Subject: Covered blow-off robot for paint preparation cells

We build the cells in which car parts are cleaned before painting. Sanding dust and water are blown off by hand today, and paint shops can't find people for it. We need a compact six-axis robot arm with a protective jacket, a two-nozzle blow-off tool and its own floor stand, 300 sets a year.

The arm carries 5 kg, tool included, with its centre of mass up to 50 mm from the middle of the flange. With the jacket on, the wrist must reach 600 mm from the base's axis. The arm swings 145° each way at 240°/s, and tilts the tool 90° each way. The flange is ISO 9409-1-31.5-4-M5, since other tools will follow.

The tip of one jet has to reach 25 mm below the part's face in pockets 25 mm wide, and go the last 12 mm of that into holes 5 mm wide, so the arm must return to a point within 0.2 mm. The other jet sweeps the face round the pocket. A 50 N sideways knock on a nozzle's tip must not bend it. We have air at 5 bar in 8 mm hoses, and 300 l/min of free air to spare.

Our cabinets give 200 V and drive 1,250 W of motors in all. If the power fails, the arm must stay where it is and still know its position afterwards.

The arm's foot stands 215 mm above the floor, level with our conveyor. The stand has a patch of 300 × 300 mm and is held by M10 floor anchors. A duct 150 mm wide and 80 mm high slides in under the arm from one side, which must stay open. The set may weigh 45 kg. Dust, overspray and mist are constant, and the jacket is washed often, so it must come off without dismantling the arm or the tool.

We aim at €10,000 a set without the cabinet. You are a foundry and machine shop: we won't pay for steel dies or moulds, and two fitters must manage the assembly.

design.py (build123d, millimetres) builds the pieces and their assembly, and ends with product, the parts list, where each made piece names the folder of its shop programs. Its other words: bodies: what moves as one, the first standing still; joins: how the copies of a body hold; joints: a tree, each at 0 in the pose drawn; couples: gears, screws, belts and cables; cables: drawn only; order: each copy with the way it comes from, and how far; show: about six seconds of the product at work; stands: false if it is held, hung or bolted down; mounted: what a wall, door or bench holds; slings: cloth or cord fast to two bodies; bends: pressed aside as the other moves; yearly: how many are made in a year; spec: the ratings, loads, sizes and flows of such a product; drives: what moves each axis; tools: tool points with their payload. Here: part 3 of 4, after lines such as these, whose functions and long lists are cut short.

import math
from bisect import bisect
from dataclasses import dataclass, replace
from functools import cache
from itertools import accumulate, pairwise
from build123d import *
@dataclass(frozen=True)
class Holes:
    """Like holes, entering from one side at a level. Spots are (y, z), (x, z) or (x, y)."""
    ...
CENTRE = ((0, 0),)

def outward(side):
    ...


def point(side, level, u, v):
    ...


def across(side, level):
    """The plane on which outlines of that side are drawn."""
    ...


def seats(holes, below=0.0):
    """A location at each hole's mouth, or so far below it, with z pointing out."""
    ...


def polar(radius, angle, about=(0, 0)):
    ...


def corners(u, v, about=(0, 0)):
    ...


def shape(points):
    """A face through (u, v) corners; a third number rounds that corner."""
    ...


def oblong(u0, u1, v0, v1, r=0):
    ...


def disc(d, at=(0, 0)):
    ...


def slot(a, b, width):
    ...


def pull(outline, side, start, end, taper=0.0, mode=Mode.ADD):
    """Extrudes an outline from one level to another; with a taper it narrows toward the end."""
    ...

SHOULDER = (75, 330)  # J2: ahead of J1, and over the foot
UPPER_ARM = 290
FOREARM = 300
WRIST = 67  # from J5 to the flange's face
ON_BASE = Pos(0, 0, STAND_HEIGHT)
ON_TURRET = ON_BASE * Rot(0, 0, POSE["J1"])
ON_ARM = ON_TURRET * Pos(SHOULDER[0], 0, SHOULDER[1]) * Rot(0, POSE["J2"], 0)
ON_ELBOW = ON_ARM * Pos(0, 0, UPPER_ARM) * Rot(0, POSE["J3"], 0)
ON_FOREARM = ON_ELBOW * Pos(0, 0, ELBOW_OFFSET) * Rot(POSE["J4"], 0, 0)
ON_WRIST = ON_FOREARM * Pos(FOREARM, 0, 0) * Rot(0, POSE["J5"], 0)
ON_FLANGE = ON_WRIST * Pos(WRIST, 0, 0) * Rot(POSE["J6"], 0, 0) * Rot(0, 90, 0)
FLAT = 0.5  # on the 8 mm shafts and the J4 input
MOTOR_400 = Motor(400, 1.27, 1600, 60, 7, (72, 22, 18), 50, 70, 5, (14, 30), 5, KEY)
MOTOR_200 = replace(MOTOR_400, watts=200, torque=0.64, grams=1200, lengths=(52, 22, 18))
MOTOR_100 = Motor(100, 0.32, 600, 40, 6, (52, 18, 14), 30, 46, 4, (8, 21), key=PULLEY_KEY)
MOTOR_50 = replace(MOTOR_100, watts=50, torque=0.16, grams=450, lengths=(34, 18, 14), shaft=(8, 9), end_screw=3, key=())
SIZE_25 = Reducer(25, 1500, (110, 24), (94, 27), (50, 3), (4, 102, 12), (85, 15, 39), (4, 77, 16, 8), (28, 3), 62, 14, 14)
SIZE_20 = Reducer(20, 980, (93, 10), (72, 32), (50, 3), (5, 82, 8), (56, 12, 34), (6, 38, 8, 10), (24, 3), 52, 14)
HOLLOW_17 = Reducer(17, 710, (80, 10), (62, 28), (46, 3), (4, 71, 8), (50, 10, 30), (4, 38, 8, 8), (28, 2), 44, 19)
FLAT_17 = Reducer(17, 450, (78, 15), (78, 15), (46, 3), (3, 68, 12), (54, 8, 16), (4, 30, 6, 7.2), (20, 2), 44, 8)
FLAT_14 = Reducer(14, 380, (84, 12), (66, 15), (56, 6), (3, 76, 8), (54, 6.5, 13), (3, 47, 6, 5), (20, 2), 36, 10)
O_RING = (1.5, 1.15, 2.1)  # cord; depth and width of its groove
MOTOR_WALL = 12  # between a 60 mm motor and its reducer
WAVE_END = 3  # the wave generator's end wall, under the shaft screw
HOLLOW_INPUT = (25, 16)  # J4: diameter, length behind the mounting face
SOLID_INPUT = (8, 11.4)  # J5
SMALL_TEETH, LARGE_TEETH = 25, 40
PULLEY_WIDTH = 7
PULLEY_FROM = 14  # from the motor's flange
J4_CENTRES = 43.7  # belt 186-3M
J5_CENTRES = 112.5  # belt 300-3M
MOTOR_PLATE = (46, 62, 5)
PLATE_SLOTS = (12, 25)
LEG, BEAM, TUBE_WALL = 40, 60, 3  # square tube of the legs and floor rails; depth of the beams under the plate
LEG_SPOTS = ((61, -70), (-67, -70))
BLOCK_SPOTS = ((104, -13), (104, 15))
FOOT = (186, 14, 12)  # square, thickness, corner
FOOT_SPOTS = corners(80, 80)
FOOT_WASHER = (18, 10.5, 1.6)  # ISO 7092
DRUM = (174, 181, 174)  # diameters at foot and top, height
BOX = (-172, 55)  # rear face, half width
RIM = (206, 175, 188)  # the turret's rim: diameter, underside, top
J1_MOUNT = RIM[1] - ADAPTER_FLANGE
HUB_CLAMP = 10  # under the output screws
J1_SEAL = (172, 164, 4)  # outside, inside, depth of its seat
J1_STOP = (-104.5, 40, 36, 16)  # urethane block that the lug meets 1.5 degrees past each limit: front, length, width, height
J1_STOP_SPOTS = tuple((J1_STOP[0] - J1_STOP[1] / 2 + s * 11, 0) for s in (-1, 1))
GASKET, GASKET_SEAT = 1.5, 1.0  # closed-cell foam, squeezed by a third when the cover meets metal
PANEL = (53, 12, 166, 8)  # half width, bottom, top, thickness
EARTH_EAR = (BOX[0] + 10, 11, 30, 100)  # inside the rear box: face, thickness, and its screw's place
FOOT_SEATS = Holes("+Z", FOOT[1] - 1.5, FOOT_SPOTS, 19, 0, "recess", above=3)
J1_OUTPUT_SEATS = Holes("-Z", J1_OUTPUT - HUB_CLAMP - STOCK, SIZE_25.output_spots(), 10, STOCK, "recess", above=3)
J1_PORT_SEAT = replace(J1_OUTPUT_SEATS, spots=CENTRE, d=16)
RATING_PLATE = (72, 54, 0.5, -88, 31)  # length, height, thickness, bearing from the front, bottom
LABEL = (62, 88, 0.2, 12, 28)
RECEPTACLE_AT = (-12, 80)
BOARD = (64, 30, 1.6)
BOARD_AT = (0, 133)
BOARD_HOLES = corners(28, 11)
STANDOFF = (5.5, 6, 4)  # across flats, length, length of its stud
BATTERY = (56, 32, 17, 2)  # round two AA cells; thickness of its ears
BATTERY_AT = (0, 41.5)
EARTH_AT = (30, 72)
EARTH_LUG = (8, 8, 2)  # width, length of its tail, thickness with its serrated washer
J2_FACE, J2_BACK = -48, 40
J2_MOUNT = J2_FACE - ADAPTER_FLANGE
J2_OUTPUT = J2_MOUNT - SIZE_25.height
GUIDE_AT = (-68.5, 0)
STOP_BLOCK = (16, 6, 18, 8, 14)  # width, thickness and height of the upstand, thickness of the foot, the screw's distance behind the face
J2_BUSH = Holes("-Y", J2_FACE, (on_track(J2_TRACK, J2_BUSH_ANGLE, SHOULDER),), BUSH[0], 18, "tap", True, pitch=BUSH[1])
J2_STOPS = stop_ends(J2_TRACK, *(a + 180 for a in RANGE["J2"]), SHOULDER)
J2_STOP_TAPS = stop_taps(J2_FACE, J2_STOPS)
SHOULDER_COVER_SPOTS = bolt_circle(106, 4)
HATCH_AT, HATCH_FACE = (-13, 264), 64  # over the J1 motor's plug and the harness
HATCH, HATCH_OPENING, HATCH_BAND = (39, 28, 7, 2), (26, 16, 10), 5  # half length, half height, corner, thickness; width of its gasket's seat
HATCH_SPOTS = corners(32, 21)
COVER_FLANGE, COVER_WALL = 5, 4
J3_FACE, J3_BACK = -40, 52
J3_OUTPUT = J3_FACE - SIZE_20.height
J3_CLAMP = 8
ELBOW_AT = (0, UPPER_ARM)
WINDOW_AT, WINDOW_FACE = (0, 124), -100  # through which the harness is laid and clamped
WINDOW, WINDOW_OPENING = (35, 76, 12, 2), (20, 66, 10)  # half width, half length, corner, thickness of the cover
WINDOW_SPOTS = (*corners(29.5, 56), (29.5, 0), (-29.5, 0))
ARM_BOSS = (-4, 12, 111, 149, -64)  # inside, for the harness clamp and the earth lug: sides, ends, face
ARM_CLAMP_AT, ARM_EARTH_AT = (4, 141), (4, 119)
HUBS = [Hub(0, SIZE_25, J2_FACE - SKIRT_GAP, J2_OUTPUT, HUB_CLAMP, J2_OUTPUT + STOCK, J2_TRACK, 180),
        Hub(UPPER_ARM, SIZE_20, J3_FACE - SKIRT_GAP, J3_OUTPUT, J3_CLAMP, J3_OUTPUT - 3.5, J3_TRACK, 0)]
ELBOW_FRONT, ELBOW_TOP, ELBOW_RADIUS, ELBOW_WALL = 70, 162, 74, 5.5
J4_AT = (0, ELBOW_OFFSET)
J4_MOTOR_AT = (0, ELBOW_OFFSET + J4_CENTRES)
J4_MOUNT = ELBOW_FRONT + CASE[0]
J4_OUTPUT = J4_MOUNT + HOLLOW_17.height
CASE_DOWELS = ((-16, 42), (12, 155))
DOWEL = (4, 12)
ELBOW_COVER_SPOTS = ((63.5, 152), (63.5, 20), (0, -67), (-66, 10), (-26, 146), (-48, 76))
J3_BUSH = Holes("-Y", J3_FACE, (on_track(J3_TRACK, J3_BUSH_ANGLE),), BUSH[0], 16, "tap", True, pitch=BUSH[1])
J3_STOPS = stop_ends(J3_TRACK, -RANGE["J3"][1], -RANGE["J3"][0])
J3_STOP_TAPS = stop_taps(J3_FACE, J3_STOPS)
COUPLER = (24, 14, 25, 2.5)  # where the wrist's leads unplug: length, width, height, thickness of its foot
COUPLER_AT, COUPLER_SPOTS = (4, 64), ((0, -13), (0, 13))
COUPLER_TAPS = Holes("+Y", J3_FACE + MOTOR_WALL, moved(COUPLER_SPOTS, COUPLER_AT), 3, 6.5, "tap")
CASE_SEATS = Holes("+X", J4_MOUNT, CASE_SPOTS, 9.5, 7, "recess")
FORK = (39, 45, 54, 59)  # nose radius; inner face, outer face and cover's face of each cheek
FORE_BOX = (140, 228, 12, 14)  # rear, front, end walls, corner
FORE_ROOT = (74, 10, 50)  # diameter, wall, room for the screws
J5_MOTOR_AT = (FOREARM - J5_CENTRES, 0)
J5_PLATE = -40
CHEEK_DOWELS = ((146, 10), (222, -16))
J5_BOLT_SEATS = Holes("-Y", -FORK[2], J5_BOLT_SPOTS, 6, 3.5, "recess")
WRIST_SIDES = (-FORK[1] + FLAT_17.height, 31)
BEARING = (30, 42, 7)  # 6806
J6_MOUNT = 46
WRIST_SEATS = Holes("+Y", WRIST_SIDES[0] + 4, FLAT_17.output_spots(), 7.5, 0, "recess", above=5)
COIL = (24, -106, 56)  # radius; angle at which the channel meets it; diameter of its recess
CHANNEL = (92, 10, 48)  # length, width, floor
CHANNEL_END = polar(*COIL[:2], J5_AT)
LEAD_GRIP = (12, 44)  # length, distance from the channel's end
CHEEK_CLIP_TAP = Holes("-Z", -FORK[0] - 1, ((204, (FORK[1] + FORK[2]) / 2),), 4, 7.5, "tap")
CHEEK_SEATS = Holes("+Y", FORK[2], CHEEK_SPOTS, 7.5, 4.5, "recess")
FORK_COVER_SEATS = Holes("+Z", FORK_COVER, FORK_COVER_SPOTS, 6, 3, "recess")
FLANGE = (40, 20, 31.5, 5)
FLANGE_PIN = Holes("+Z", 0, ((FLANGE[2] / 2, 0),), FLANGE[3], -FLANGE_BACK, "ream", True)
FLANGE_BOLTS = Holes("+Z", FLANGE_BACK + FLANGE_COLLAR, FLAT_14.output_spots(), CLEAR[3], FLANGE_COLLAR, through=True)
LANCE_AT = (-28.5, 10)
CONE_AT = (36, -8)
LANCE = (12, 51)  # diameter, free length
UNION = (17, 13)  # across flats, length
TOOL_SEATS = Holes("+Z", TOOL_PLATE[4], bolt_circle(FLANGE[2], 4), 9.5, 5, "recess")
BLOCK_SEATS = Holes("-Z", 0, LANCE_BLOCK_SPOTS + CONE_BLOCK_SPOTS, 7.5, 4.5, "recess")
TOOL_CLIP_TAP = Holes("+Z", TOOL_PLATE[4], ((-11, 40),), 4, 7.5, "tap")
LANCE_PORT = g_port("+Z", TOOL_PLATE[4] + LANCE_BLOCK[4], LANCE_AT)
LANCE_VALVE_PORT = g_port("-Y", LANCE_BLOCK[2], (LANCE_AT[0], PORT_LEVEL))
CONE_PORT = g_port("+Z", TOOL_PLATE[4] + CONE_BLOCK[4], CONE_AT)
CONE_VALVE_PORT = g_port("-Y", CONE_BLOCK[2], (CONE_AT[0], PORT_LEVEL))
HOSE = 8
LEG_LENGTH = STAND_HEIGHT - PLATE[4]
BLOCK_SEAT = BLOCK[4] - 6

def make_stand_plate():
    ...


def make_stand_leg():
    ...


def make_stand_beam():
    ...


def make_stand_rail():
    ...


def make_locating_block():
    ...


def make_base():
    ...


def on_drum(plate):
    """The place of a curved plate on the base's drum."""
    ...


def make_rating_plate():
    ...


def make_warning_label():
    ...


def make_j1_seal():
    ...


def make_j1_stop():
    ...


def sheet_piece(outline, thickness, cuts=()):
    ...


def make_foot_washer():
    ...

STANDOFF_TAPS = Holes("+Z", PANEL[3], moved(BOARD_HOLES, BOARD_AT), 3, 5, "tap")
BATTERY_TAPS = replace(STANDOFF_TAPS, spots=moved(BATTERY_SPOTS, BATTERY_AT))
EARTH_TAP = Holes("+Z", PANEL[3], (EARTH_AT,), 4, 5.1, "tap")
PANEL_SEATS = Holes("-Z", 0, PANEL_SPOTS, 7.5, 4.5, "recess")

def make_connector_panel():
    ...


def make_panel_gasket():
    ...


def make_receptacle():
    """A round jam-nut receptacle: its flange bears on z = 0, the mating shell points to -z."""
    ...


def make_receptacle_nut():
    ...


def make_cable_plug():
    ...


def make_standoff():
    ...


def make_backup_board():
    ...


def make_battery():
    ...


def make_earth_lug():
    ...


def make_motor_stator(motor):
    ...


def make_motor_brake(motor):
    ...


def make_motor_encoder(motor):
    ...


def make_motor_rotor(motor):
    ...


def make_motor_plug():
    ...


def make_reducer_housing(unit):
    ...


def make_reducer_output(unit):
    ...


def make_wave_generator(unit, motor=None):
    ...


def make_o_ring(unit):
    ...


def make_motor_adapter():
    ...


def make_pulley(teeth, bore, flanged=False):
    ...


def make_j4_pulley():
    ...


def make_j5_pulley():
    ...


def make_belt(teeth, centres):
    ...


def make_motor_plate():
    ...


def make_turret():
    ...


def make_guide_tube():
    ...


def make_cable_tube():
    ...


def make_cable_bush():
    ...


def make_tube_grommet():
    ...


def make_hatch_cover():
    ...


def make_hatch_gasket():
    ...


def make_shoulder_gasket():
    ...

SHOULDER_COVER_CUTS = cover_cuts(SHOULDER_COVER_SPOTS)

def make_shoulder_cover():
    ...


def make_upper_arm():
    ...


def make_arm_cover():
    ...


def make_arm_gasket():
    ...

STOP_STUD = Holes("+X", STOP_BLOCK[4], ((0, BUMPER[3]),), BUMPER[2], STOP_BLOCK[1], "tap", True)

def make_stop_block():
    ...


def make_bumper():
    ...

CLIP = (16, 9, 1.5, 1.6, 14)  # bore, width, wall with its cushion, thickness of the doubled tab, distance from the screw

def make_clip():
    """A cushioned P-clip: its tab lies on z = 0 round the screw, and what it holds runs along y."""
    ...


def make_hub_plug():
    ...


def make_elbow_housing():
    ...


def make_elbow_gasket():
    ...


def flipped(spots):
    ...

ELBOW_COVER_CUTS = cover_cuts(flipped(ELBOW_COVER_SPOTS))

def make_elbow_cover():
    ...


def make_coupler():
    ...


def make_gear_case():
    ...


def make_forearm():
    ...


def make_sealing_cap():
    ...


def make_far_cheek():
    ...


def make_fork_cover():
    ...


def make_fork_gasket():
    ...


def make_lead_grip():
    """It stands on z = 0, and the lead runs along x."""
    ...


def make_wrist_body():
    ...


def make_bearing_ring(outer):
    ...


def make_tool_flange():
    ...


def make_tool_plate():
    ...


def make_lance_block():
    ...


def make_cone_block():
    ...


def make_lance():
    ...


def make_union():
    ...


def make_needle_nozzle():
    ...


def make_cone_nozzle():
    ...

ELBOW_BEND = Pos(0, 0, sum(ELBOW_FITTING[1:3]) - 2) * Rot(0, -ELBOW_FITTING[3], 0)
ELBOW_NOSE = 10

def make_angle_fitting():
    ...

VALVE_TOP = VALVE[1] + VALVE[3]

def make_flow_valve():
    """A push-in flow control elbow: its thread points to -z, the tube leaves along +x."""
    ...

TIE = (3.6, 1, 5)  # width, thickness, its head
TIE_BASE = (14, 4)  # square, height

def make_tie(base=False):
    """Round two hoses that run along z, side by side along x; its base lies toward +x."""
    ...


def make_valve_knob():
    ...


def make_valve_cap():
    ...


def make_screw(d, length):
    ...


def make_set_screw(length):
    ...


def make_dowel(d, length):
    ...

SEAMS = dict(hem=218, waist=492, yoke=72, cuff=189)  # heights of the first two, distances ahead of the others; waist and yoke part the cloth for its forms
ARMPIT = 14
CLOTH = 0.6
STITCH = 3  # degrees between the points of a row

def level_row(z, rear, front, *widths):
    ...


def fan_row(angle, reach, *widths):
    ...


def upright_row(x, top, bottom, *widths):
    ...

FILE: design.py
# Each row runs from the back seam to the front seam. Widths: near side at the back and at the front, far side; then the fullness of each side.
JACKET_ROWS = [
    level_row(198, -124, 114, 92, 108, 104, 2.5, 2.1), level_row(SEAMS["hem"], -128, 117, 90, 108, 94, 2.8, 2.2), level_row(245, -130, 124, 84, 120, 86, 3.3, 2.2),
    level_row(272, -112, 151, 76, 138, 88, 4.2, 2.2), level_row(300, -108, 162, 76, 142, 97, 4.8, 2.2), level_row(330, -104, 168, 78, 144, 101, 5.0, 2.2),
    level_row(362, -108, 165, 82, 140, 97, 4.8, 2.3), level_row(394, -140, 146, 88, 130, 84, 4.4, 2.7), level_row(426, -174, 122, 96, 118, 80, 3.8, 3.0),
    level_row(459, -184, 93, 100, 112, 78, 3.8, 3.4), fan_row(0, 262, 102, 108, 76, 3.9, 3.8),
    fan_row(8, 270, 104, 104, 78, 3.9, 3.5), fan_row(16, 292, 108, 100, 80, 3.8, 3.2), fan_row(24, 324, 112, 100, 82, 3.8, 3.2), fan_row(32, 340, 112, 98, 82, 3.7, 3.2),
    fan_row(41, 338, 104, 98, 82, 3.7, 3.4), fan_row(50, 312, 92, 96, 84, 3.4, 4.4), fan_row(59, 294, 84, 94, 84, 3.4, 4.8), fan_row(68, 268, 82, 92, 80, 3.4, 4.4),
    fan_row(79, 243, 86, 96, 76, 3.4, 3.4), fan_row(90, 227, 90, 104, 76, 3.2, 3.1),
    upright_row(95, 708, 510, 90, 112, 75, 3.0, 2.8), upright_row(118, 701, 529, 86, 108, 74, 3.0, 3.1), upright_row(140, 696, 558, 80, 94, 73, 3.3, 3.6),
    upright_row(158, 690, 566, 74, 80, 71, 3.8, 4.2), upright_row(174, 683, 568, 69, 72, 70, 4.5, 4.8), upright_row(SEAMS["cuff"], 678, 569, 67, 68, 69, 5.4, 5.4),
    upright_row(212, 671, 569, 67, 68, 69, 5.4, 5.4),
]
HEM_ROW, WAIST_ROW, YOKE_ROW, CUFF_ROW = 1, 10, 20, 26
BANDS = (0, 0.6, HEM_ROW, 1.6, 2.6, 9.2, 9.8, WAIST_ROW, 10.3, 12, 17.4, 19.7, YOKE_ROW, 20.3, 21.2, 22, 22.8, 23, 24, 25.3, CUFF_ROW, 26.4)  # rows that facets, panels, tapes and straps end on
TURNS = (*range(0, 180, STITCH), *range(180, 361, 2 * STITCH))
FACET, BENDING = 11, 25  # the cloth crumples into flat facets about so long, and shorter in its folds
CREASE = 3  # radius of a fold's ridge
# Each fold: its height, the widths of its two flanks, and its way as (row, turn).
FOLDS = [
    (16, 14, 45, (8.2, 61), (7.7, 77), (6.9, 85), (5.8, 81), (4.7, 83)),
    (6, 30, 40, (8.3, 63), (8.9, 106), (8.9, 129), (9.2, 157)),
    (18, 14, 55, (9.6, 168), (8.7, 149), (7.2, 132)),
    (8, 30, 22, (7.2, 132), (6.4, 140), (6.5, 178)),
    (7, 25, 22, (6.2, 117), (5.7, 128), (4.8, 130)),
    (18, 22, 26, (4.6, 22), (4.3, 59), (4.1, 95), (4.3, 117), (4.8, 130)),
    (-7, 10, 14, (2.6, 53), (2.8, 70)),
    (7, 12, 12, (2.2, 64), (3.3, 94), (3.9, 120)),
    (8, 14, 12, (4.6, 133), (4.2, 141), (3.5, 150)),
    (-6, 12, 14, (3.4, 137), (3.2, 148)),
    (7, 12, 14, (4.4, 144), (4.1, 161), (4.5, 173)),
    (7, 24, 24, (6.2, 215), (5.9, 228)),
    (4, 7, 7, (2.6, 141), (3.0, 152), (3.2, 169)),
    (18, 24, 40, (15.8, 49), (15.6, 71), (15.3, 99)),
    (12, 26, 26, (14.9, 40), (14.8, 59), (14.3, 71), (14.0, 87)),
    (14, 16, 22, (17.0, 53), (17.1, 74), (17.4, 92)),
    (14, 50, 12, (13.9, 89), (14.9, 103), (16.5, 107)),
    (-8, 14, 22, (12.9, 96), (13.9, 118), (16.3, 133)),
    (13, 14, 50, (13.5, 58), (12.3, 72), (11.5, 104), (10.1, 133), (9.8, 158)),
    (13, 30, 20, (15.0, 32), (15.8, 33), (16.9, 50), (18.3, 51)),
    (34, 52, 52, (17.9, 335), (17.9, 350), (17.7, 359), (17.3, 359)),
    (9, 12, 16, (17.6, 4), (17.9, 20), (18.3, 36)),
    (6, 16, 12, (18.2, 352), (19.2, 348)),
    (20, 50, 11, (22.7, 56), (21.3, 61), (20.4, 75), (18.6, 101), (18.2, 114), (20.4, 119), (20.9, 129), (21.3, 146)),
    (10, 35, 30, (20.0, 119), (21.8, 120), (22.9, 130), (24.1, 119)),
    (11, 22, 35, (21.2, 62), (21.9, 87), (21.6, 106)),
    (8, 22, 30, (22.9, 132), (21.8, 153)),
    (11, 9, 12, (23.1, 102), (23.9, 87), (25.5, 81)),
    (10, 10, 10, (23.8, 99), (24.9, 117), (24.9, 142)),
    (9, 12, 9, (22.9, 62), (24.0, 70), (25.8, 69)),
    (8, 9, 9, (23.4, 47), (24.7, 52), (26.2, 56)),
    (7, 8, 8, (24.0, 40), (25.6, 42), (26.2, 40)),
    (6, 8, 8, (25.0, 98), (25.9, 117)),
    # on the far side
    (14, 18, 36, (3.2, 335), (3.6, 300), (3.0, 255)),
    (14, 36, 16, (8.2, 335), (6.6, 305), (5.2, 290)),
    (12, 18, 36, (13.2, 335), (10.6, 295), (10.4, 240)),
    (14, 22, 30, (15.6, 330), (15.0, 290), (13.0, 262)),
    (12, 30, 14, (19.4, 325), (19.0, 270), (20.6, 225)),
    (8, 10, 10, (22.4, 300), (25.4, 310)),
    (8, 10, 10, (22.2, 262), (25.4, 270)),
    (8, 10, 10, (22.4, 225), (25.4, 228)),
]


@cache
def jacket_row(s):
    """The row at a place between those listed; it lies level below the waist and upright ahead of the yoke."""
    k = min(int(s), len(JACKET_ROWS) - 2)
    t, (a, b, c, d) = s - k, (JACKET_ROWS[min(max(i, 0), len(JACKET_ROWS) - 1)] for i in range(k - 1, k + 3))
    row = [q + t * (r - p) / 2 + t * t * (p - 2.5 * q + 2 * r - u / 2) + t**3 * (1.5 * (q - r) + (u - p) / 2) for p, q, r, u in zip(a, b, c, d)]
    for i in (1, 3) if s < WAIST_ROW else (0, 2) if s > YOKE_ROW else (2, 3):
        row[i] = b[i] + t * (c[i] - b[i])
    return row


def smooth_cloth(s, turn):
    """A point of the unwrinkled jacket: turn runs from the back seam (0) over the near side to the front seam (180) and on round the far side."""
    x0, z0, x1, z1, back, front, far, *fullness = jacket_row(s)
    along, out = -math.cos(math.radians(turn)), math.sin(math.radians(turn))
    n = fullness[out < 0]
    r = (abs(along) ** n + abs(out) ** n + 0.15 * abs(along * out)) ** (-1 / n)
    f = (1 + along * r) / 2
    return (x0 + f * (x1 - x0), -out * r * (back + f * (front - back) if out > 0 else far), z0 + f * (z1 - z0))


def minus(a, b):
    return (a[0] - b[0], a[1] - b[1], a[2] - b[2])


def dot(a, b):
    return a[0] * b[0] + a[1] * b[1] + a[2] * b[2]


def shifted(a, b, times):
    return (a[0] + times * b[0], a[1] + times * b[1], a[2] + times * b[2])


def normal(surface, s, turn):
    """A surface's outward normal, and the outward normal of its row within the row's plane."""
    last = len(JACKET_ROWS) - 1
    round_about, onward = Vector(minus(surface(s, turn + 1), surface(s, turn - 1))), Vector(minus(surface(min(s + 0.1, last), turn), surface(max(s - 0.1, 0), turn)))
    x0, z0, x1, z1 = jacket_row(s)[:4]
    return round_about.cross(onward).normalized(), round_about.cross(Vector(z0 - z1, 0, x1 - x0)).normalized()


def eased(path):
    """A path with its corners cut."""
    return [path[0], *((a[0] + (b[0] - a[0]) * t, a[1] + (b[1] - a[1]) * t) for a, b in pairwise(path) for t in (0.2, 0.8)), path[-1]]


@cache
def creases():
    """Each fold as a chain of short straights: start, run, and the direction of its first flank."""
    out = []
    for height, first, second, *path in FOLDS:
        spots = eased(eased(path))
        ends = [smooth_cloth(*spot) for spot in spots]
        runs = [(a, minus(b, a), tuple(normal(smooth_cloth, *spot)[0].cross(Vector(minus(b, a))).normalized())) for a, b, spot in zip(ends, ends[1:], spots)]
        middle = ends[len(ends) // 2]
        out.append((height, first, second, middle, max(math.dist(middle, end) for end in ends) + max(first, second) + CREASE, runs))
    return out


def wrinkled(s, turn):
    """A point of the jacket's outside, folds and all; they die away into the armpit."""
    p, rise = smooth_cloth(s, turn), 0
    for height, first, second, middle, reach, runs in creases():
        if math.dist(p, middle) < reach:
            gaps = [(shifted(minus(p, a), run, -min(max(dot(minus(p, a), run) / dot(run, run), 0), 1)), flank) for a, run, flank in runs]
            gap, flank = min(gaps, key=lambda item: dot(item[0], item[0]))
            distance = math.sqrt(dot(gap, gap) + CREASE**2)
            width = (first + second + (first - second) * dot(gap, flank) / distance) / 2
            rise += height * max(1 - (distance - CREASE) / width, 0) ** 1.7
    way = normal(smooth_cloth, s, turn)[1]
    fade = math.tanh(max(math.dist(p[::2], (SEAMS["yoke"], SEAMS["waist"])) - ARMPIT, 0) / 22)
    return shifted(p, (way.X, way.Y * (turn % 180 != 0), way.Z), rise * fade)


@cache
def cloth_ring(s):
    """A row's points all round, with no overhang toward the seams and no keel at them, so that each half comes off its form."""
    ring = [wrinkled(s, k * STITCH) for k in range(360 // STITCH + 1)]
    x0, z0, x1, z1 = jacket_row(s)[:4]
    ahead, quarter = tuple(Vector(x1 - x0, 0, z1 - z0).normalized()), 90 // STITCH
    for start, step, sense in ((1, -1, -1), (1, 1, 1), (3, -1, 1), (3, 1, -1)):
        for k in range(start * quarter + step, (start + step) * quarter + step, step):
            lag = 0.05 * abs(ring[k][1] - ring[k - step][1]) - sense * dot(minus(ring[k], ring[k - step]), ahead)
            ring[k] = shifted(ring[k], ahead, sense * max(lag, 0))
    ring[0] = ring[-1] = min(ring[0], ring[-1], key=lambda p: dot(p, ahead))
    for seam, step, sense in ((0, 1, -1), (2 * quarter, -1, 1), (2 * quarter, 1, 1), (4 * quarter, -1, -1)):
        for n, k in enumerate(range(seam + step, seam + 10 * step, step)):
            lag = sense * dot(minus(ring[k - step], ring[k]), ahead) - (0.3 + 0.05 * n * n) * abs(ring[k][1] - ring[k - step][1])
            ring[k] = shifted(ring[k], ahead, sense * max(lag, 0))
    return [q if k % (2 * quarter) == 0 else tuple((a + 6 * b + c) / 8 for a, b, c in zip(ring[k - 1], q, ring[k + 1])) for k, q in enumerate(ring)]


def cloth(s, turn):
    ring, (k, part) = cloth_ring(round(s, 1)), divmod(turn % 360 / STITCH, 1)
    return shifted(ring[int(k)], minus(ring[int(k) + 1], ring[int(k)]), part)


@cache
def cloth_normal(spot):
    return normal(cloth, *spot)


@cache
def on_cloth(spot, lift=0):
    """A point so far outside the cloth, in the plane of its row."""
    square, way = cloth_normal(spot)
    p = Vector(cloth(*spot)) + way * (lift / max(square.dot(way), 0.3))
    return Vector(p.X, p.Y * (spot[1] % 180 != 0), p.Z)


def apart(a, b):
    """Two spots' distance, which counts for more where the cloth bends between them."""
    return (on_cloth(a) - on_cloth(b)).length + BENDING * (cloth_normal(a)[0] - cloth_normal(b)[0]).length


def column(turn, first, last):
    """The facets' corners up one line of a band."""
    spots, end = [(first, turn)], (last, turn)
    for k in range(round(first * 10) + 1, round(last * 10)):
        spot = (k / 10, turn)
        if apart(spots[-1], spot) > FACET and apart(spot, end) > FACET / 2 and (on_cloth(spots[-1]) - on_cloth(spot)).length > 2:
            spots.append(spot)
    return [*spots, end]


def facets(rows, turns):
    """Triangles of (row, turn) spots that cover a part of the jacket; their sides follow the folds."""
    bands, lines, out = [s for s in BANDS if rows[0] <= s <= rows[1]], [turn for turn in (*(t - 360 for t in TURNS[:-1]), *TURNS) if turns[0] <= turn <= turns[1]], []
    for band in pairwise(bands):
        for left, right in pairwise(column(turn, *band) for turn in lines):
            i = j = 0
            while left[i + 1:] or right[j + 1:]:
                up_left = not right[j + 1:] or bool(left[i + 1:]) and apart(left[i + 1], right[j]) < apart(left[i], right[j + 1])
                out.append((left[i], right[j], left[i + 1] if up_left else right[j + 1]))
                i, j = i + up_left, j + (not up_left)
    return out


def rim(triangles):
    sides = {side for a, b, c in triangles for side in ((a, b), (b, c), (c, a))}
    return sorted(side for side in sides if side[::-1] not in sides)


def flat(*corners):
    return Face(Wire.make_polygon(corners))


def cloth_strip(rows, turns, outside, inside):
    triangles = facets(rows, turns)
    skins = [flat(*(on_cloth(spot, lift) for spot in triangle)) for lift in (outside, inside) for triangle in triangles]
    edge = [flat(on_cloth(a, near), on_cloth(b, near), on_cloth(b, far)) for side in rim(triangles) for (a, b), near, far in ((side, outside, inside), (side[::-1], inside, outside))]
    return Solid(Shell(skins + edge))


NEAR, FAR = (0, 180), (180, 360)
SKIRT, HOOD, SLEEVE = (HEM_ROW, WAIST_ROW), (WAIST_ROW, YOKE_ROW), (YOKE_ROW, CUFF_ROW)
STRAP, TAPE = 2.0, 1.0
TAPES = {"Hem tape": (HEM_ROW, 1.6), "Waist tape": (9.8, 10.3), "Yoke tape": (19.7, 20.3)}  # from row to row
HEM_STRAP = [(-135, 212), (-15, 206), (68, 200), (94, 214), (90, 224), (96, 256), (70, 250), (-15, 245), (-135, 230)]
ELBOW_STRAP = [(5, 638), (-1, 673), (6, 697), (17, 707), (40, 708), (62, 693), (81, 683), (112, 692), (112, 688), (82, 677), (68, 663)]
PAD = 20


def jacket_panel(rows, side):
    with BuildPart() as panel:
        add(cloth_strip(rows, side, 0, -CLOTH))
    return panel.part


def make_near_skirt():
    return jacket_panel(SKIRT, NEAR)


def make_far_skirt():
    return jacket_panel(SKIRT, FAR)


def make_near_hood():
    return jacket_panel(HOOD, NEAR)


def make_far_hood():
    return jacket_panel(HOOD, FAR)


def make_near_sleeve():
    return jacket_panel(SLEEVE, NEAR)


def make_far_sleeve():
    return jacket_panel(SLEEVE, FAR)


def strap(rows, turns, outline):
    with BuildPart() as piece:
        add(cloth_strip(rows, turns, STRAP, 0))
        pull(shape(outline), "Y", -200, 200, mode=Mode.INTERSECT)
    return piece.part


def make_hem_strap():
    """Sewn to the far skirt, drawn tight across the opening and pressed onto the near one."""
    return strap((0, 2.6), (-48, 147), HEM_STRAP)


def make_elbow_strap():
    return strap((17.4, 22), (30, 93), ELBOW_STRAP)


def make_seam_tape(name):
    with BuildPart() as tape:
        add(cloth_strip(TAPES[name], (TURNS[1], TURNS[-2]), -CLOTH, -CLOTH - TAPE))
    return tape.part


FLAPS = {"Skirt flap": (2.6, WAIST_ROW), "Hood flap": HOOD}  # hook and loop, over the opening
FLAP_TURNS, FLAP = (-6, 9), 1.5
ELASTIC_ROWS, STRETCH = (22.8, 23), 0.2
HOSE_NOTCH = (35, -FORK[0] - 10.5)  # where the hoses pass under the forearm


def make_flap(name):
    with BuildPart() as flap:
        add(cloth_strip(FLAPS[name], FLAP_TURNS, FLAP, 0))
    return flap.part


def make_elastic_cuff():
    """Gathered inside the sleeve, it closes on the forearm and its hoses, and slips round when J4 draws the sleeve taut."""
    triangles = facets(ELASTIC_ROWS, (0, 360))
    lining = [flat(*(on_cloth(spot, -CLOTH) for spot in triangle)) for triangle in triangles]
    ends = [flat(*(on_cloth((row, turn), -CLOTH) for turn in TURNS[:-1])) for row in ELASTIC_ROWS]
    with BuildSketch() as mouth:
        add(oblong(STRETCH - FORK[3], FORK[3] - STRETCH, STRETCH - FORK[0], FORK[0] - STRETCH, 2))
        add(slot(HOSE_NOTCH, (HOSE_NOTCH[0], 0), 2 * HOSE + 1))
    with BuildPart() as cuff:
        add(Solid(Shell(lining + ends)))
        extrude(ON_BASE.inverse() * ON_FOREARM * across("+X", FORE_BOX[0]).location * mouth.face(), FOREARM - FORE_BOX[0], mode=Mode.SUBTRACT)
    return cuff.part


YOKE_TAB = (ELBOW_FRONT + 4, 148, 10, 1.5)  # from, to, half width, thickness


def make_yoke_tab():
    return sheet_piece(oblong(*YOKE_TAB[:2], -YOKE_TAB[2], YOKE_TAB[2]), YOKE_TAB[3])


def make_pad(place, rows, turns, depth):
    """A foam pad, squeezed between its seat and the jacket's lining."""
    with BuildPart() as pad:
        pull(disc(PAD), "Z", 0, 2 * PAD)
        add(place.inverse() * ON_BASE * cloth_strip(rows, turns, 1 - depth, -depth), mode=Mode.SUBTRACT)
    return pad.solids().sort_by_distance((0, 0, 0))[0]


# ---------------------------------------------------------------- places

DOWN, TO_NEAR, TO_FAR, AHEAD = Rot(180, 0, 0), Rot(90, 0, 0), Rot(-90, 0, 0), Rot(0, 90, 0)  # where a piece's z then points
J1_DRIVE = ON_TURRET * Pos(0, 0, J1_MOUNT) * DOWN * Rot(0, 0, 180)
J2_DRIVE = ON_TURRET * Pos(SHOULDER[0], J2_MOUNT, SHOULDER[1]) * TO_NEAR * Rot(0, 0, 90)
J3_DRIVE = ON_ELBOW * Pos(0, J3_FACE, 0) * TO_NEAR * Rot(0, 0, 90)
J4_DRIVE = ON_ELBOW * Pos(J4_MOUNT, *J4_AT) * AHEAD
J5_DRIVE = ON_FOREARM * Pos(FOREARM, -FORK[1], 0) * TO_FAR
J6_DRIVE = ON_WRIST * Pos(J6_MOUNT, 0, 0) * AHEAD
J1_OUT = ON_BASE * Pos(0, 0, J1_MOUNT) * DOWN
J2_OUT = ON_ARM * Pos(0, J2_MOUNT, 0) * TO_NEAR
J3_OUT = ON_ARM * Pos(0, J3_FACE, UPPER_ARM) * TO_NEAR
J4_OUT = ON_FOREARM * Pos(J4_MOUNT, 0, 0) * AHEAD
J5_OUT = ON_WRIST * Pos(0, -FORK[1], 0) * TO_FAR
J6_OUT = ON_FLANGE * Pos(0, 0, J6_MOUNT - WRIST)
J1_MOTOR, J2_MOTOR, J3_MOTOR = (drive * Pos(0, 0, -MOTOR_WALL) for drive in (J1_DRIVE, J2_DRIVE, J3_DRIVE))
J4_MOTOR = ON_ELBOW * Pos(ELBOW_FRONT - MOTOR_PLATE[2], *J4_MOTOR_AT) * AHEAD

J5_MOTOR = ON_FOREARM * Pos(J5_MOTOR_AT[0], J5_PLATE + MOTOR_PLATE[2], 0) * TO_NEAR
J6_MOTOR = J6_DRIVE * Pos(0, 0, -FLAT_14.pilot[1])
MOTORS = dict(J1=(MOTOR_400, J1_MOTOR), J2=(MOTOR_400, J2_MOTOR), J3=(MOTOR_200, J3_MOTOR), J4=(MOTOR_100, J4_MOTOR), J5=(MOTOR_100, J5_MOTOR), J6=(MOTOR_50, J6_MOTOR))
REDUCERS = dict(J1=(SIZE_25, J1_DRIVE, 100), J2=(SIZE_25, J2_DRIVE, 120), J3=(SIZE_20, J3_DRIVE, 100), J4=(HOLLOW_17, J4_DRIVE, 50), J5=(FLAT_17, J5_DRIVE, 80), J6=(FLAT_14, J6_DRIVE, 50))
PLUGS = {axis: place * seats(motor.socket)[0] for axis, (motor, place) in MOTORS.items()}

J4_PULLEY = J4_DRIVE * Pos(0, 0, 1 - HOLLOW_INPUT[1])
J5_PULLEY = J5_DRIVE * Pos(0, 0, -SOLID_INPUT[1])
MOTOR_PULLEY, BELT_LINE = Pos(0, 0, PULLEY_FROM), Pos(0, 0, PULLEY_FROM + PULLEY_WIDTH / 2)
SET_SCREW = 4
ON_PANEL = ON_BASE * across("+X", BOX[0] - PANEL[3]).location
ON_BOARD = ON_PANEL * Pos(*BOARD_AT, PANEL[3] + STANDOFF[1])
ON_EAR = ON_BASE * Plane((EARTH_EAR[0], *EARTH_EAR[2:]), (0, 1, 0), (-1, 0, 0)).location
ON_HATCH = ON_TURRET * Pos(HATCH_AT[0], HATCH_FACE, HATCH_AT[1]) * TO_FAR
IN_SEAT = Pos(0, 0, -GASKET_SEAT)
ON_SHOULDER_COVER = ON_TURRET * Pos(SHOULDER[0], J2_BACK, SHOULDER[1]) * TO_FAR
ON_ELBOW_COVER = ON_ELBOW * Pos(0, J3_BACK, 0) * TO_FAR
ON_WINDOW = ON_ARM * Pos(WINDOW_AT[0], WINDOW_FACE, WINDOW_AT[1]) * TO_NEAR
ON_ARM_BOSS = ON_ARM * Pos(0, ARM_BOSS[4], 0) * TO_NEAR
ON_ARM_LUG = ON_ARM_BOSS * Pos(*ARM_EARTH_AT) * Rot(0, 0, 70)
ON_COUPLER = ON_ELBOW * Pos(COUPLER_AT[0], COUPLER_TAPS.level, COUPLER_AT[1]) * TO_FAR
ON_GRIP = ON_FOREARM * across("+Y", CHANNEL[2]).location * Pos(*polar(LEAD_GRIP[1], COIL[1] - 90, CHANNEL_END)) * Rot(0, 0, COIL[1] + 90) * DOWN
ON_NEAR_COVER, ON_FAR_COVER = ON_FOREARM * Pos(0, -FORK[2], 0) * TO_NEAR, ON_FOREARM * Pos(0, FORK[2], 0) * TO_FAR
ON_BEARING = ON_FOREARM * Pos(FOREARM, WRIST_SIDES[1] - BEARING[2], 0) * TO_FAR
ON_CABLE_TUBE = ON_FOREARM * Pos(J4_OUTPUT + FORE_ROOT[1], 0, 0) * Rot(0, -90, 0)
ON_LANCE = ON_FLANGE * Pos(*LANCE_AT, LANCE_PORT.level)
ON_NEEDLE = ON_LANCE * Pos(0, 0, LANCE[1] + UNION[1])
ON_ANGLE = ON_FLANGE * Pos(*CONE_AT, CONE_PORT.level)
ON_CONE = ON_ANGLE * ELBOW_BEND * Pos(0, 0, ELBOW_NOSE)
PADS = {  # seat; rows, turns and depth of the lining that it bears on
    "Hem pad": (ON_TURRET * Pos(106.5, 0, 226) * AHEAD, (0.6, 2.6), (162, 198), CLOTH + TAPE),
    "Waist pad": (ON_WINDOW * Pos(13, 63, WINDOW[3]), (9.2, 12), (87, 126), CLOTH + TAPE),
}
STOPS = [frame * Pos(spot[0], face, spot[1]) * TO_NEAR * Rot(0, 0, 90 - angle) for frame, face, ends in ((ON_TURRET, J2_FACE, J2_STOPS), (ON_ELBOW, J3_FACE, J3_STOPS)) for spot, angle in ends]
SHOULDER_CLIP_SPOT, ELBOW_CLIP_SPOT = SHOULDER_COVER_SPOTS[2], flipped(ELBOW_COVER_SPOTS)[1]
CLIPS = {  # the harness in the upper arm; then the hoses, on each link that they rest on
    "upper arm": ON_ARM_BOSS * Pos(*ARM_CLAMP_AT) * Rot(0, 0, 155),
    "turret": ON_SHOULDER_COVER * Pos(*SHOULDER_CLIP_SPOT, COVER_FLANGE) * Rot(0, 0, 225),
    "elbow": ON_ELBOW_COVER * Pos(*ELBOW_CLIP_SPOT, COVER_FLANGE),
    "forearm": ON_FOREARM * Pos(*CHEEK_CLIP_TAP.spots[0], CHEEK_CLIP_TAP.level) * DOWN * Rot(0, 0, 90),
    "flange": ON_FLANGE * Pos(*TOOL_CLIP_TAP.spots[0], TOOL_CLIP_TAP.level),
}
TIE_Y = -FOOT[0] / 2 - TIE_BASE[1] - TIE[1] - HOSE
TIES = [ON_BASE * Pos(x, TIE_Y, z) * Rot(0, lean, 0) * Rot(0, 0, 90) for x, z, lean in ((-9, -78, -5), (-22, 10, -20), (-68, 47, -68))]  # the second one is stuck to the foot


def set_screw_at(bore):
    return Pos(FLAT - bore / 2 - SET_SCREW, 0, PULLEY_WIDTH / 2) * Rot(0, -90, 0)


def valve_at(port, outlet):
    return ON_FLANGE * Plane(point(port.side, port.level, *port.spots[0]), outlet, outward(port.side)).location


LANCE_VALVE, CONE_VALVE = valve_at(LANCE_VALVE_PORT, (1, 0, 0.8)), valve_at(CONE_VALVE_PORT, (-1, 0, 0.4))


@dataclass(frozen=True)
class Screws:
    """ISO 4762 cap screws whose heads bear at a level, seen from one side of a frame."""

    frame: Location
    side: str
    level: float
    spots: tuple
    d: int
    length: int


def seated(frame, recess, d, length):
    return Screws(frame, recess.side, recess.level - float(recess.side[0] + "1") * recess.depth, recess.spots, d, length)


def housing_screws(axis, length):
    unit, place, _ = REDUCERS[axis]
    return Screws(place, "+Z", unit.flange[1], unit.spots(), unit.bolts[0], length)


def motor_screws(axis, length):
    motor, place = MOTORS[axis]
    return Screws(place, "-Z", -motor.flange, motor.spots, motor.screw, length)


def shaft_screw(axis, length):
    motor, place = MOTORS[axis]
    return Screws(place, "+Z", motor.shaft[1] + WAVE_END, CENTRE, motor.end_screw, length)


def stop_screws(frame, taps):
    return Screws(frame, taps.side, taps.level - STOP_BLOCK[3], taps.spots, 8, 20)


def clip_screw(link, length):
    return Screws(CLIPS[link], "+Z", CLIP[3], CENTRE, 4, length)


def without(seats, spot):
    return replace(seats, spots=tuple(other for other in seats.spots if other != spot))


SCREWS = {
    "Block screw": Screws(ON_BASE, "+Z", BLOCK_SEAT, BLOCK_SPOTS, 6, 20),
    "Foot bolt": Screws(ON_BASE, "+Z", FOOT_SEATS.level + FOOT_WASHER[2], FOOT_SPOTS, 10, 25),
    "Panel screw": seated(ON_PANEL, PANEL_SEATS, 4, 10),
    "Board screw": Screws(ON_BOARD, "+Z", BOARD[2], BOARD_HOLES, 3, 6),
    "Battery screw": Screws(ON_PANEL, "+Z", PANEL[3] + BATTERY[3], BATTERY_TAPS.spots, 3, 6),
    "Panel earth screw": Screws(ON_PANEL, "+Z", PANEL[3] + EARTH_LUG[2], EARTH_TAP.spots, 4, 6),
    "Base earth screw": Screws(ON_EAR, "+Z", EARTH_LUG[2], CENTRE, 4, 8),
    "Hatch cover screw": Screws(ON_HATCH, "+Z", HATCH[3], HATCH_SPOTS, 4, 8),
    "J1 motor screw": motor_screws("J1", 16),
    "J1 shaft screw, thread lock": shaft_screw("J1", 12),
    "J1 housing screw": housing_screws("J1", 40),
    "J1 output screw": seated(ON_BASE, J1_OUTPUT_SEATS, 4, 16),
    "J1 stop screw, thread lock": Screws(ON_BASE, "+Z", DRUM[2] + J1_STOP[3], J1_STOP_SPOTS, 10, 35),
    "J2 motor screw": motor_screws("J2", 16),
    "J2 shaft screw, thread lock": shaft_screw("J2", 12),
    "J2 housing screw": housing_screws("J2", 40),
    "J2 output screw": Screws(ON_ARM, "-Y", J2_OUTPUT - HUB_CLAMP, SIZE_25.output_spots(), 4, 16),
    "J2 stop screw, thread lock": stop_screws(ON_TURRET, J2_STOP_TAPS),
    "Shoulder cover screw": seated(ON_SHOULDER_COVER, without(SHOULDER_COVER_CUTS[-1], SHOULDER_CLIP_SPOT), 4, 10),
    "Shoulder clip screw": clip_screw("turret", 12),
    "Harness clip screw": clip_screw("upper arm", 8),
    "Arm earth screw": Screws(ON_ARM_LUG, "+Z", EARTH_LUG[2], CENTRE, 4, 8),
    "Arm cover screw": Screws(ON_WINDOW, "+Z", WINDOW[3], WINDOW_SPOTS, 4, 8),
    "J3 motor screw": motor_screws("J3", 16),
    "J3 shaft screw, thread lock": shaft_screw("J3", 12),
    "J3 housing screw": housing_screws("J3", 20),
    "J3 output screw": Screws(ON_ARM, "-Y", J3_OUTPUT - J3_CLAMP, SIZE_20.output_spots(ELBOW_AT), 6, 16),
    "J3 stop screw, thread lock": stop_screws(ON_ELBOW, J3_STOP_TAPS),
    "Elbow cover screw": seated(ON_ELBOW_COVER, without(ELBOW_COVER_CUTS[-1], ELBOW_CLIP_SPOT), 4, 10),
    "Elbow clip screw": clip_screw("elbow", 12),
    "Coupler screw": Screws(ON_COUPLER, "+Z", COUPLER[3], COUPLER_SPOTS, 3, 8),
    "J4 motor screw": motor_screws("J4", 10),
    "J4 plate screw": Screws(J4_MOTOR, "-Z", 0, corners(*PLATE_SLOTS), 4, 12),
    "J4 housing screw": housing_screws("J4", 16),
    "J4 output screw": Screws(ON_FOREARM, "+X", J4_OUTPUT + FORE_ROOT[1], HOLLOW_17.output_spots(), 4, 16),
    "Case screw": seated(ON_ELBOW, CASE_SEATS, 5, 25),
    "J5 motor screw": motor_screws("J5", 10),
    "J5 plate screw": Screws(J5_MOTOR, "-Z", 0, corners(*PLATE_SLOTS), 4, 12),
    "J5 housing screw": seated(ON_FOREARM, J5_BOLT_SEATS, 3, 12),
    "J5 output screw": seated(ON_WRIST, WRIST_SEATS, 4, 10),
    "Cheek screw": seated(ON_FOREARM, CHEEK_SEATS, 4, 12),
    "Cheek clip screw": clip_screw("forearm", 8),
    "Near cover screw": seated(ON_NEAR_COVER, FORK_COVER_SEATS, 3, 8),
    "Far cover screw": seated(ON_FAR_COVER, FORK_COVER_SEATS, 3, 8),
    "J6 motor screw": motor_screws("J6", 12),
    "J6 shaft screw, thread lock": shaft_screw("J6", 8),
    "J6 housing screw": housing_screws("J6", 18),
    "Flange screw": Screws(ON_FLANGE, "+Z", FLANGE_BOLTS.level, FLANGE_BOLTS.spots, 3, 8),
    "Tool screw": seated(ON_FLANGE, TOOL_SEATS, 5, 16),
    "Nozzle block screw": seated(ON_FLANGE, BLOCK_SEATS, 4, 16),
    "Tool clip screw": clip_screw("flange", 8),
}


def screws(name):
    group = SCREWS[name]
    return [group.frame * seat * make_screw(group.d, group.length) for seat in seats(group)]


def dowels(frame, side, level, spots):
    return [frame * seat * make_dowel(*DOWEL) for seat in seats(Holes(side, level, spots, *DOWEL), DOWEL[1] / 2)]


if __name__ == "__main__":
    leg, beam, rail = make_stand_leg(), make_stand_beam(), make_stand_rail()
    bush, plug, standoff = make_cable_bush(), make_motor_plug(), make_standoff()
    adapter, motor_plate, motor_pulley, fork_cover = make_motor_adapter(), make_motor_plate(), make_pulley(SMALL_TEETH, MOTOR_100.shaft[0], True), make_fork_cover()
    set_screw, valve, washer, lug, hub_plug = make_set_screw(SET_SCREW), make_flow_valve(), make_foot_washer(), make_earth_lug(), make_hub_plug()
    stop_block, bumper, clip, tie, fork_gasket = make_stop_block(), make_bumper(), make_clip(), make_tie(), make_fork_gasket()
    assembly = Compound(children=[
        ON_BASE * make_stand_plate(),  # Stand plate-1
        *[Pos(*spot, 0) * leg for spot in LEG_SPOTS],  # Stand leg
        *[Pos(x, y + LEG / 2, LEG_LENGTH - BEAM / 2) * TO_FAR * beam for x, y in LEG_SPOTS],  # Stand beam
        *[Pos(x, y + LEG / 2, LEG / 2) * TO_FAR * rail for x, y in LEG_SPOTS],  # Stand rail
        ON_BASE * make_locating_block(),  # Locating block-1
        ON_BASE * make_base(),  # Base-1
        *[ON_BASE * seat * washer for seat in seats(FOOT_SEATS)],  # Foot washer
        on_drum(RATING_PLATE) * make_rating_plate(),  # Rating plate-1
        on_drum(LABEL) * make_warning_label(),  # Warning label-1
        ON_BASE * Pos(0, 0, DRUM[2] - J1_SEAL[2]) * make_j1_seal(),  # J1 face seal-1
        ON_PANEL * Pos(0, 0, PANEL[3]) * IN_SEAT * make_panel_gasket(),  # Panel gasket-1
        ON_PANEL * make_connector_panel(),  # Connector panel-1
        ON_PANEL * Pos(*RECEPTACLE_AT) * make_receptacle(),  # Receptacle-1
        ON_PANEL * Pos(*RECEPTACLE_AT, PANEL[3]) * make_receptacle_nut(),  # Receptacle nut-1
        ON_PANEL * Pos(*RECEPTACLE_AT) * make_cable_plug(),  # Cable plug-1
        *[ON_PANEL * seat * standoff for seat in seats(STANDOFF_TAPS)],  # Standoff
        ON_BOARD * make_backup_board(),  # Backup board-1
        ON_PANEL * Pos(*BATTERY_AT, PANEL[3]) * make_battery(),  # Battery-1
        *[place * lug for place in (ON_PANEL * Pos(*EARTH_AT, PANEL[3]), ON_EAR, ON_ARM_LUG)],  # Earth lug
        ON_BASE * Pos(0, 0, DRUM[2]) * make_j1_stop(),  # J1 stop-1
        *[place * stop_block for place in STOPS],  # Stop block
        *[place * seats(STOP_STUD)[0] * bumper for place in STOPS],  # Bumper
        ON_TURRET * make_turret(),  # Turret-1
        ON_TURRET * Pos(*GUIDE_AT, RIM[1]) * make_guide_tube(),  # Guide tube-1
        *[frame * seats(hole)[0] * bush for frame, hole in ((ON_TURRET, J2_BUSH), (ON_ELBOW, J3_BUSH))],  # Cable bush
        *[drive * adapter for drive in (J1_DRIVE, J2_DRIVE)],  # Motor adapter
        ON_HATCH * IN_SEAT * make_hatch_gasket(),  # Hatch gasket-1
        ON_HATCH * make_hatch_cover(),  # Hatch cover-1
        ON_SHOULDER_COVER * IN_SEAT * make_shoulder_gasket(),  # Shoulder gasket-1
        ON_SHOULDER_COVER * make_shoulder_cover(),  # Shoulder cover-1
        ON_ARM * make_upper_arm(),  # Upper arm-1
        *[ON_ARM * Pos(0, hub.back, hub.z) * TO_NEAR * hub_plug for hub in HUBS],  # Hub plug
        *[place * hub_plug for place in (ON_BASE * seats(J1_PORT_SEAT, J1_PORT_SEAT.depth)[0], J6_OUT * Pos(0, 0, FLAT_14.height + FLAT_14.spigot[1]))],  # Hub plug
        ON_WINDOW * IN_SEAT * make_arm_gasket(),  # Arm gasket-1
        ON_WINDOW * make_arm_cover(),  # Arm cover-1
        *[place * clip for place in CLIPS.values()],  # Clip
        *[place * tie for place in TIES[::2]],  # Cable tie
        TIES[1] * make_tie(True),  # Tie mount-1
        ON_ELBOW * make_elbow_housing(),  # Elbow housing-1
        ON_ELBOW_COVER * Pos(0, 0, GASKET - GASKET_SEAT) * DOWN * make_elbow_gasket(),  # Elbow gasket-1
        ON_ELBOW_COVER * make_elbow_cover(),  # Elbow cover-1
        ON_COUPLER * make_coupler(),  # Wrist coupler-1
        ON_ELBOW * make_gear_case(),  # Gear case-1
        *dowels(ON_ELBOW, "+X", ELBOW_FRONT, CASE_DOWELS),  # Dowel
        *dowels(ON_FOREARM, "+Y", FORK[1], CHEEK_DOWELS),  # Dowel
        ON_FOREARM * make_forearm(),  # Forearm-1
        ON_CABLE_TUBE * make_cable_tube(),  # Cable tube-1
        ON_CABLE_TUBE * Pos(0, 0, -1) * make_tube_grommet(),  # Tube grommet-1
        ON_FOREARM * Pos(FORE_BOX[1], 0, 0) * AHEAD * make_sealing_cap(),  # Sealing cap-1
        ON_FOREARM * make_far_cheek(),  # Far cheek-1
        ON_GRIP * make_lead_grip(),  # Lead grip-1
        *[place * Pos(0, 0, GASKET_SEAT - GASKET) * fork_gasket for place in (ON_NEAR_COVER, ON_FAR_COVER)],  # Fork gasket
        *[place * fork_cover for place in (ON_NEAR_COVER, ON_FAR_COVER)],  # Fork cover
        ON_WRIST * make_wrist_body(),  # Wrist body-1
        ON_BEARING * make_bearing_ring(False),  # Wrist bearing inner ring-1
        ON_BEARING * make_bearing_ring(True),  # Wrist bearing outer ring-1
        ON_FLANGE * make_tool_flange(),  # Tool flange-1
        *[place * motor_plate for place in (J4_MOTOR, J5_MOTOR)],  # Motor plate
        *[place * MOTOR_PULLEY * motor_pulley for place in (J4_MOTOR, J5_MOTOR)],  # Motor pulley
        J4_PULLEY * make_j4_pulley(),  # J4 pulley-1
        J5_PULLEY * make_j5_pulley(),  # J5 pulley-1
        *[place * MOTOR_PULLEY * set_screw_at(MOTOR_100.shaft[0]) * set_screw for place in (J4_MOTOR, J5_MOTOR)],  # Set screw, thread lock
        *[place * set_screw_at(shaft[0]) * set_screw for place, shaft in ((J4_PULLEY, HOLLOW_INPUT), (J5_PULLEY, SOLID_INPUT))],  # Set screw, thread lock
        J4_MOTOR * BELT_LINE * make_belt(LARGE_TEETH, J4_CENTRES),  # J4 belt-1
        J5_MOTOR * BELT_LINE * make_belt(SMALL_TEETH, J5_CENTRES),  # J5 belt-1
        *[place * plug for place in PLUGS.values()],  # Motor plug
        J1_MOTOR * make_motor_stator(MOTOR_400),  # J1 motor stator-1
        J1_MOTOR * make_motor_brake(MOTOR_400),  # J1 motor brake-1
        J1_MOTOR * make_motor_encoder(MOTOR_400),  # J1 motor encoder-1
        J1_MOTOR * make_motor_rotor(MOTOR_400),  # J1 motor rotor-1
        J1_DRIVE * make_reducer_housing(SIZE_25),  # J1 reducer housing-1
        J1_OUT * make_reducer_output(SIZE_25),  # J1 reducer output-1
        J1_DRIVE * make_wave_generator(SIZE_25, MOTOR_400),  # J1 wave generator-1
        J1_DRIVE * Pos(0, 0, O_RING[1] / 2) * make_o_ring(SIZE_25),  # J1 O-ring-1
        J2_MOTOR * make_motor_stator(MOTOR_400),  # J2 motor stator-1
        J2_MOTOR * make_motor_brake(MOTOR_400),  # J2 motor brake-1
        J2_MOTOR * make_motor_encoder(MOTOR_400),  # J2 motor encoder-1
        J2_MOTOR * make_motor_rotor(MOTOR_400),  # J2 motor rotor-1
        J2_DRIVE * make_reducer_housing(SIZE_25),  # J2 reducer housing-1
        J2_OUT * make_reducer_output(SIZE_25),  # J2 reducer output-1
        J2_DRIVE * make_wave_generator(SIZE_25, MOTOR_400),  # J2 wave generator-1
        J2_DRIVE * Pos(0, 0, O_RING[1] / 2) * make_o_ring(SIZE_25),  # J2 O-ring-1
        J3_MOTOR * make_motor_stator(MOTOR_200),  # J3 motor stator-1
        J3_MOTOR * make_motor_brake(MOTOR_200),  # J3 motor brake-1
        J3_MOTOR * make_motor_encoder(MOTOR_200),  # J3 motor encoder-1
        J3_MOTOR * make_motor_rotor(MOTOR_200),  # J3 motor rotor-1
        J3_DRIVE * make_reducer_housing(SIZE_20),  # J3 reducer housing-1
        J3_OUT * make_reducer_output(SIZE_20),  # J3 reducer output-1
        J3_DRIVE * make_wave_generator(SIZE_20, MOTOR_200),  # J3 wave generator-1
        J3_DRIVE * Pos(0, 0, O_RING[1] / 2) * make_o_ring(SIZE_20),  # J3 O-ring-1
        J4_MOTOR * make_motor_stator(MOTOR_100),  # J4 motor stator-1
        J4_MOTOR * make_motor_brake(MOTOR_100),  # J4 motor brake-1
        J4_MOTOR * make_motor_encoder(MOTOR_100),  # J4 motor encoder-1
        J4_MOTOR * make_motor_rotor(MOTOR_100),  # J4 motor rotor-1
        J4_DRIVE * make_reducer_housing(HOLLOW_17),  # J4 reducer housing-1
        J4_OUT * make_reducer_output(HOLLOW_17),  # J4 reducer output-1
        J4_DRIVE * make_wave_generator(HOLLOW_17),  # J4 wave generator-1
        J4_DRIVE * Pos(0, 0, O_RING[1] / 2) * make_o_ring(HOLLOW_17),  # J4 O-ring-1
        J5_MOTOR * make_motor_stator(MOTOR_100),  # J5 motor stator-1
        J5_MOTOR * make_motor_brake(MOTOR_100),  # J5 motor brake-1
        J5_MOTOR * make_motor_encoder(MOTOR_100),  # J5 motor encoder-1
        J5_MOTOR * make_motor_rotor(MOTOR_100),  # J5 motor rotor-1
        J5_DRIVE * make_reducer_housing(FLAT_17),  # J5 reducer housing-1
        J5_OUT * make_reducer_output(FLAT_17),  # J5 reducer output-1
        J5_DRIVE * make_wave_generator(FLAT_17),  # J5 wave generator-1
        J5_DRIVE * Pos(0, 0, O_RING[1] / 2) * make_o_ring(FLAT_17),  # J5 O-ring-1
        J6_MOTOR * make_motor_stator(MOTOR_50),  # J6 motor stator-1
        J6_MOTOR * make_motor_brake(MOTOR_50),  # J6 motor brake-1
        J6_MOTOR * make_motor_encoder(MOTOR_50),  # J6 motor encoder-1
        J6_MOTOR * make_motor_rotor(MOTOR_50),  # J6 motor rotor-1
        J6_DRIVE * make_reducer_housing(FLAT_14),  # J6 reducer housing-1
        J6_OUT * make_reducer_output(FLAT_14),  # J6 reducer output-1
        J6_DRIVE * make_wave_generator(FLAT_14, MOTOR_50),  # J6 wave generator-1
        J6_DRIVE * Pos(0, 0, O_RING[1] / 2) * make_o_ring(FLAT_14),  # J6 O-ring-1
        ON_FLANGE * make_tool_plate(),  # Tool plate-1
        ON_FLANGE * seats(FLANGE_PIN, 4.5)[0] * make_dowel(FLANGE[3], 10),  # Tool pin-1
        ON_FLANGE * make_lance_block(),  # Lance block-1
        ON_FLANGE * make_cone_block(),  # Cone block-1
        ON_LANCE * make_lance(),  # Lance-1
        ON_LANCE * Pos(0, 0, LANCE[1]) * make_union(),  # Lance union-1
        ON_NEEDLE * make_needle_nozzle(),  # Needle nozzle-1
        ON_ANGLE * make_angle_fitting(),  # Angle fitting-1
        ON_CONE * make_cone_nozzle(),  # Cone nozzle-1
        LANCE_VALVE * valve,  # Lance valve-1
        LANCE_VALVE * Pos(0, 0, VALVE_TOP) * make_valve_cap(),  # Valve cap-1
        CONE_VALVE * valve,  # Cone valve-1
        CONE_VALVE * Pos(0, 0, VALVE_TOP) * make_valve_knob(),  # Valve knob-1
        ON_BASE * make_near_skirt(),  # Near skirt-1
        ON_BASE * make_far_skirt(),  # Far skirt-1
        ON_BASE * make_near_hood(),  # Near hood-1
        ON_BASE * make_far_hood(),  # Far hood-1
        ON_BASE * make_near_sleeve(),  # Near sleeve-1
        ON_BASE * make_far_sleeve(),  # Far sleeve-1
        ON_BASE * make_seam_tape("Hem tape"),  # Hem tape-1
        ON_BASE * make_seam_tape("Waist tape"),  # Waist tape-1
        ON_BASE * make_seam_tape("Yoke tape"),  # Yoke tape-1
        ON_ELBOW * Pos(0, 0, ELBOW_TOP) * make_yoke_tab(),  # Yoke tab-1
        ON_BASE * make_hem_strap(),  # Hem strap-1
        ON_BASE * make_elbow_strap(),  # Elbow strap-1
        PADS["Hem pad"][0] * make_pad(*PADS["Hem pad"]),  # Hem pad-1
        PADS["Waist pad"][0] * make_pad(*PADS["Waist pad"]),  # Waist pad-1
        ON_BASE * make_flap("Skirt flap"),  # Skirt flap-1
        ON_BASE * make_flap("Hood flap"),  # Hood flap-1
        ON_BASE * make_elastic_cuff(),  # Elastic cuff-1
        *screws("Block screw"),  # Block screw
        *screws("Foot bolt"),  # Foot bolt
        *screws("Panel screw"),  # Panel screw
        *screws("Board screw"),  # Board screw
        *screws("Battery screw"),  # Battery screw
        *screws("Panel earth screw"),  # Panel earth screw
        *screws("Base earth screw"),  # Base earth screw
        *screws("Hatch cover screw"),  # Hatch cover screw
        *screws("J1 motor screw"),  # J1 motor screw
        *screws("J1 shaft screw, thread lock"),  # J1 shaft screw, thread lock
        *screws("J1 housing screw"),  # J1 housing screw
        *screws("J1 output screw"),  # J1 output screw
        *screws("J1 stop screw, thread lock"),  # J1 stop screw, thread lock
        *screws("J2 motor screw"),  # J2 motor screw
        *screws("J2 shaft screw, thread lock"),  # J2 shaft screw, thread lock
        *screws("J2 housing screw"),  # J2 housing screw
        *screws("J2 output screw"),  # J2 output screw
        *screws("J2 stop screw, thread lock"),  # J2 stop screw, thread lock
        *screws("Shoulder cover screw"),  # Shoulder cover screw
        *screws("Shoulder clip screw"),  # Shoulder clip screw
        *screws("Harness clip screw"),  # Harness clip screw
        *screws("Arm earth screw"),  # Arm earth screw
        *screws("Arm cover screw"),  # Arm cover screw
        *screws("J3 motor screw"),  # J3 motor screw
        *screws("J3 shaft screw, thread lock"),  # J3 shaft screw, thread lock
        *screws("J3 housing screw"),  # J3 housing screw
        *screws("J3 output screw"),  # J3 output screw
        *screws("J3 stop screw, thread lock"),  # J3 stop screw, thread lock
        *screws("Elbow cover screw"),  # Elbow cover screw
        *screws("Elbow clip screw"),  # Elbow clip screw
        *screws("Coupler screw"),  # Coupler screw
        *screws("J4 motor screw"),  # J4 motor screw
        *screws("J4 plate screw"),  # J4 plate screw
        *screws("J4 housing screw"),  # J4 housing screw
        *screws("J4 output screw"),  # J4 output screw
        *screws("Case screw"),  # Case screw
        *screws("J5 motor screw"),  # J5 motor screw
        *screws("J5 plate screw"),  # J5 plate screw
        *screws("J5 housing screw"),  # J5 housing screw
        *screws("J5 output screw"),  # J5 output screw
        *screws("Cheek screw"),  # Cheek screw
        *screws("Cheek clip screw"),  # Cheek clip screw
        *screws("Near cover screw"),  # Near cover screw
        *screws("Far cover screw"),  # Far cover screw
        *screws("J6 motor screw"),  # J6 motor screw
        *screws("J6 shaft screw, thread lock"),  # J6 shaft screw, thread lock
        *screws("J6 housing screw"),  # J6 housing screw
        *screws("Flange screw"),  # Flange screw
        *screws("Tool screw"),  # Tool screw
        *screws("Nozzle block screw"),  # Nozzle block screw
        *screws("Tool clip screw"),  # Tool clip screw
    ])

# ---------------------------------------------------------------- product


def at(frame, *spot):
    return [round(v, 4) for v in (frame * Pos(*spot)).position]


def way(frame, *direction):
    return [round(v, 6) for v in ((frame * Pos(*direction)).position - frame.position).normalized()]


def copies(*names):
    """The copies of pieces: all screws of a group, one numbered copy, or else the first."""
    return [copy for name in names for copy in ([f"{name}-{k + 1}" for k in range(len(SCREWS[name].spots))] if name in SCREWS else [name if name[-1].isdigit() else f"{name}-1"])]


def numbered(name, *numbers):
    return [f"{name}-{k}" for k in numbers]
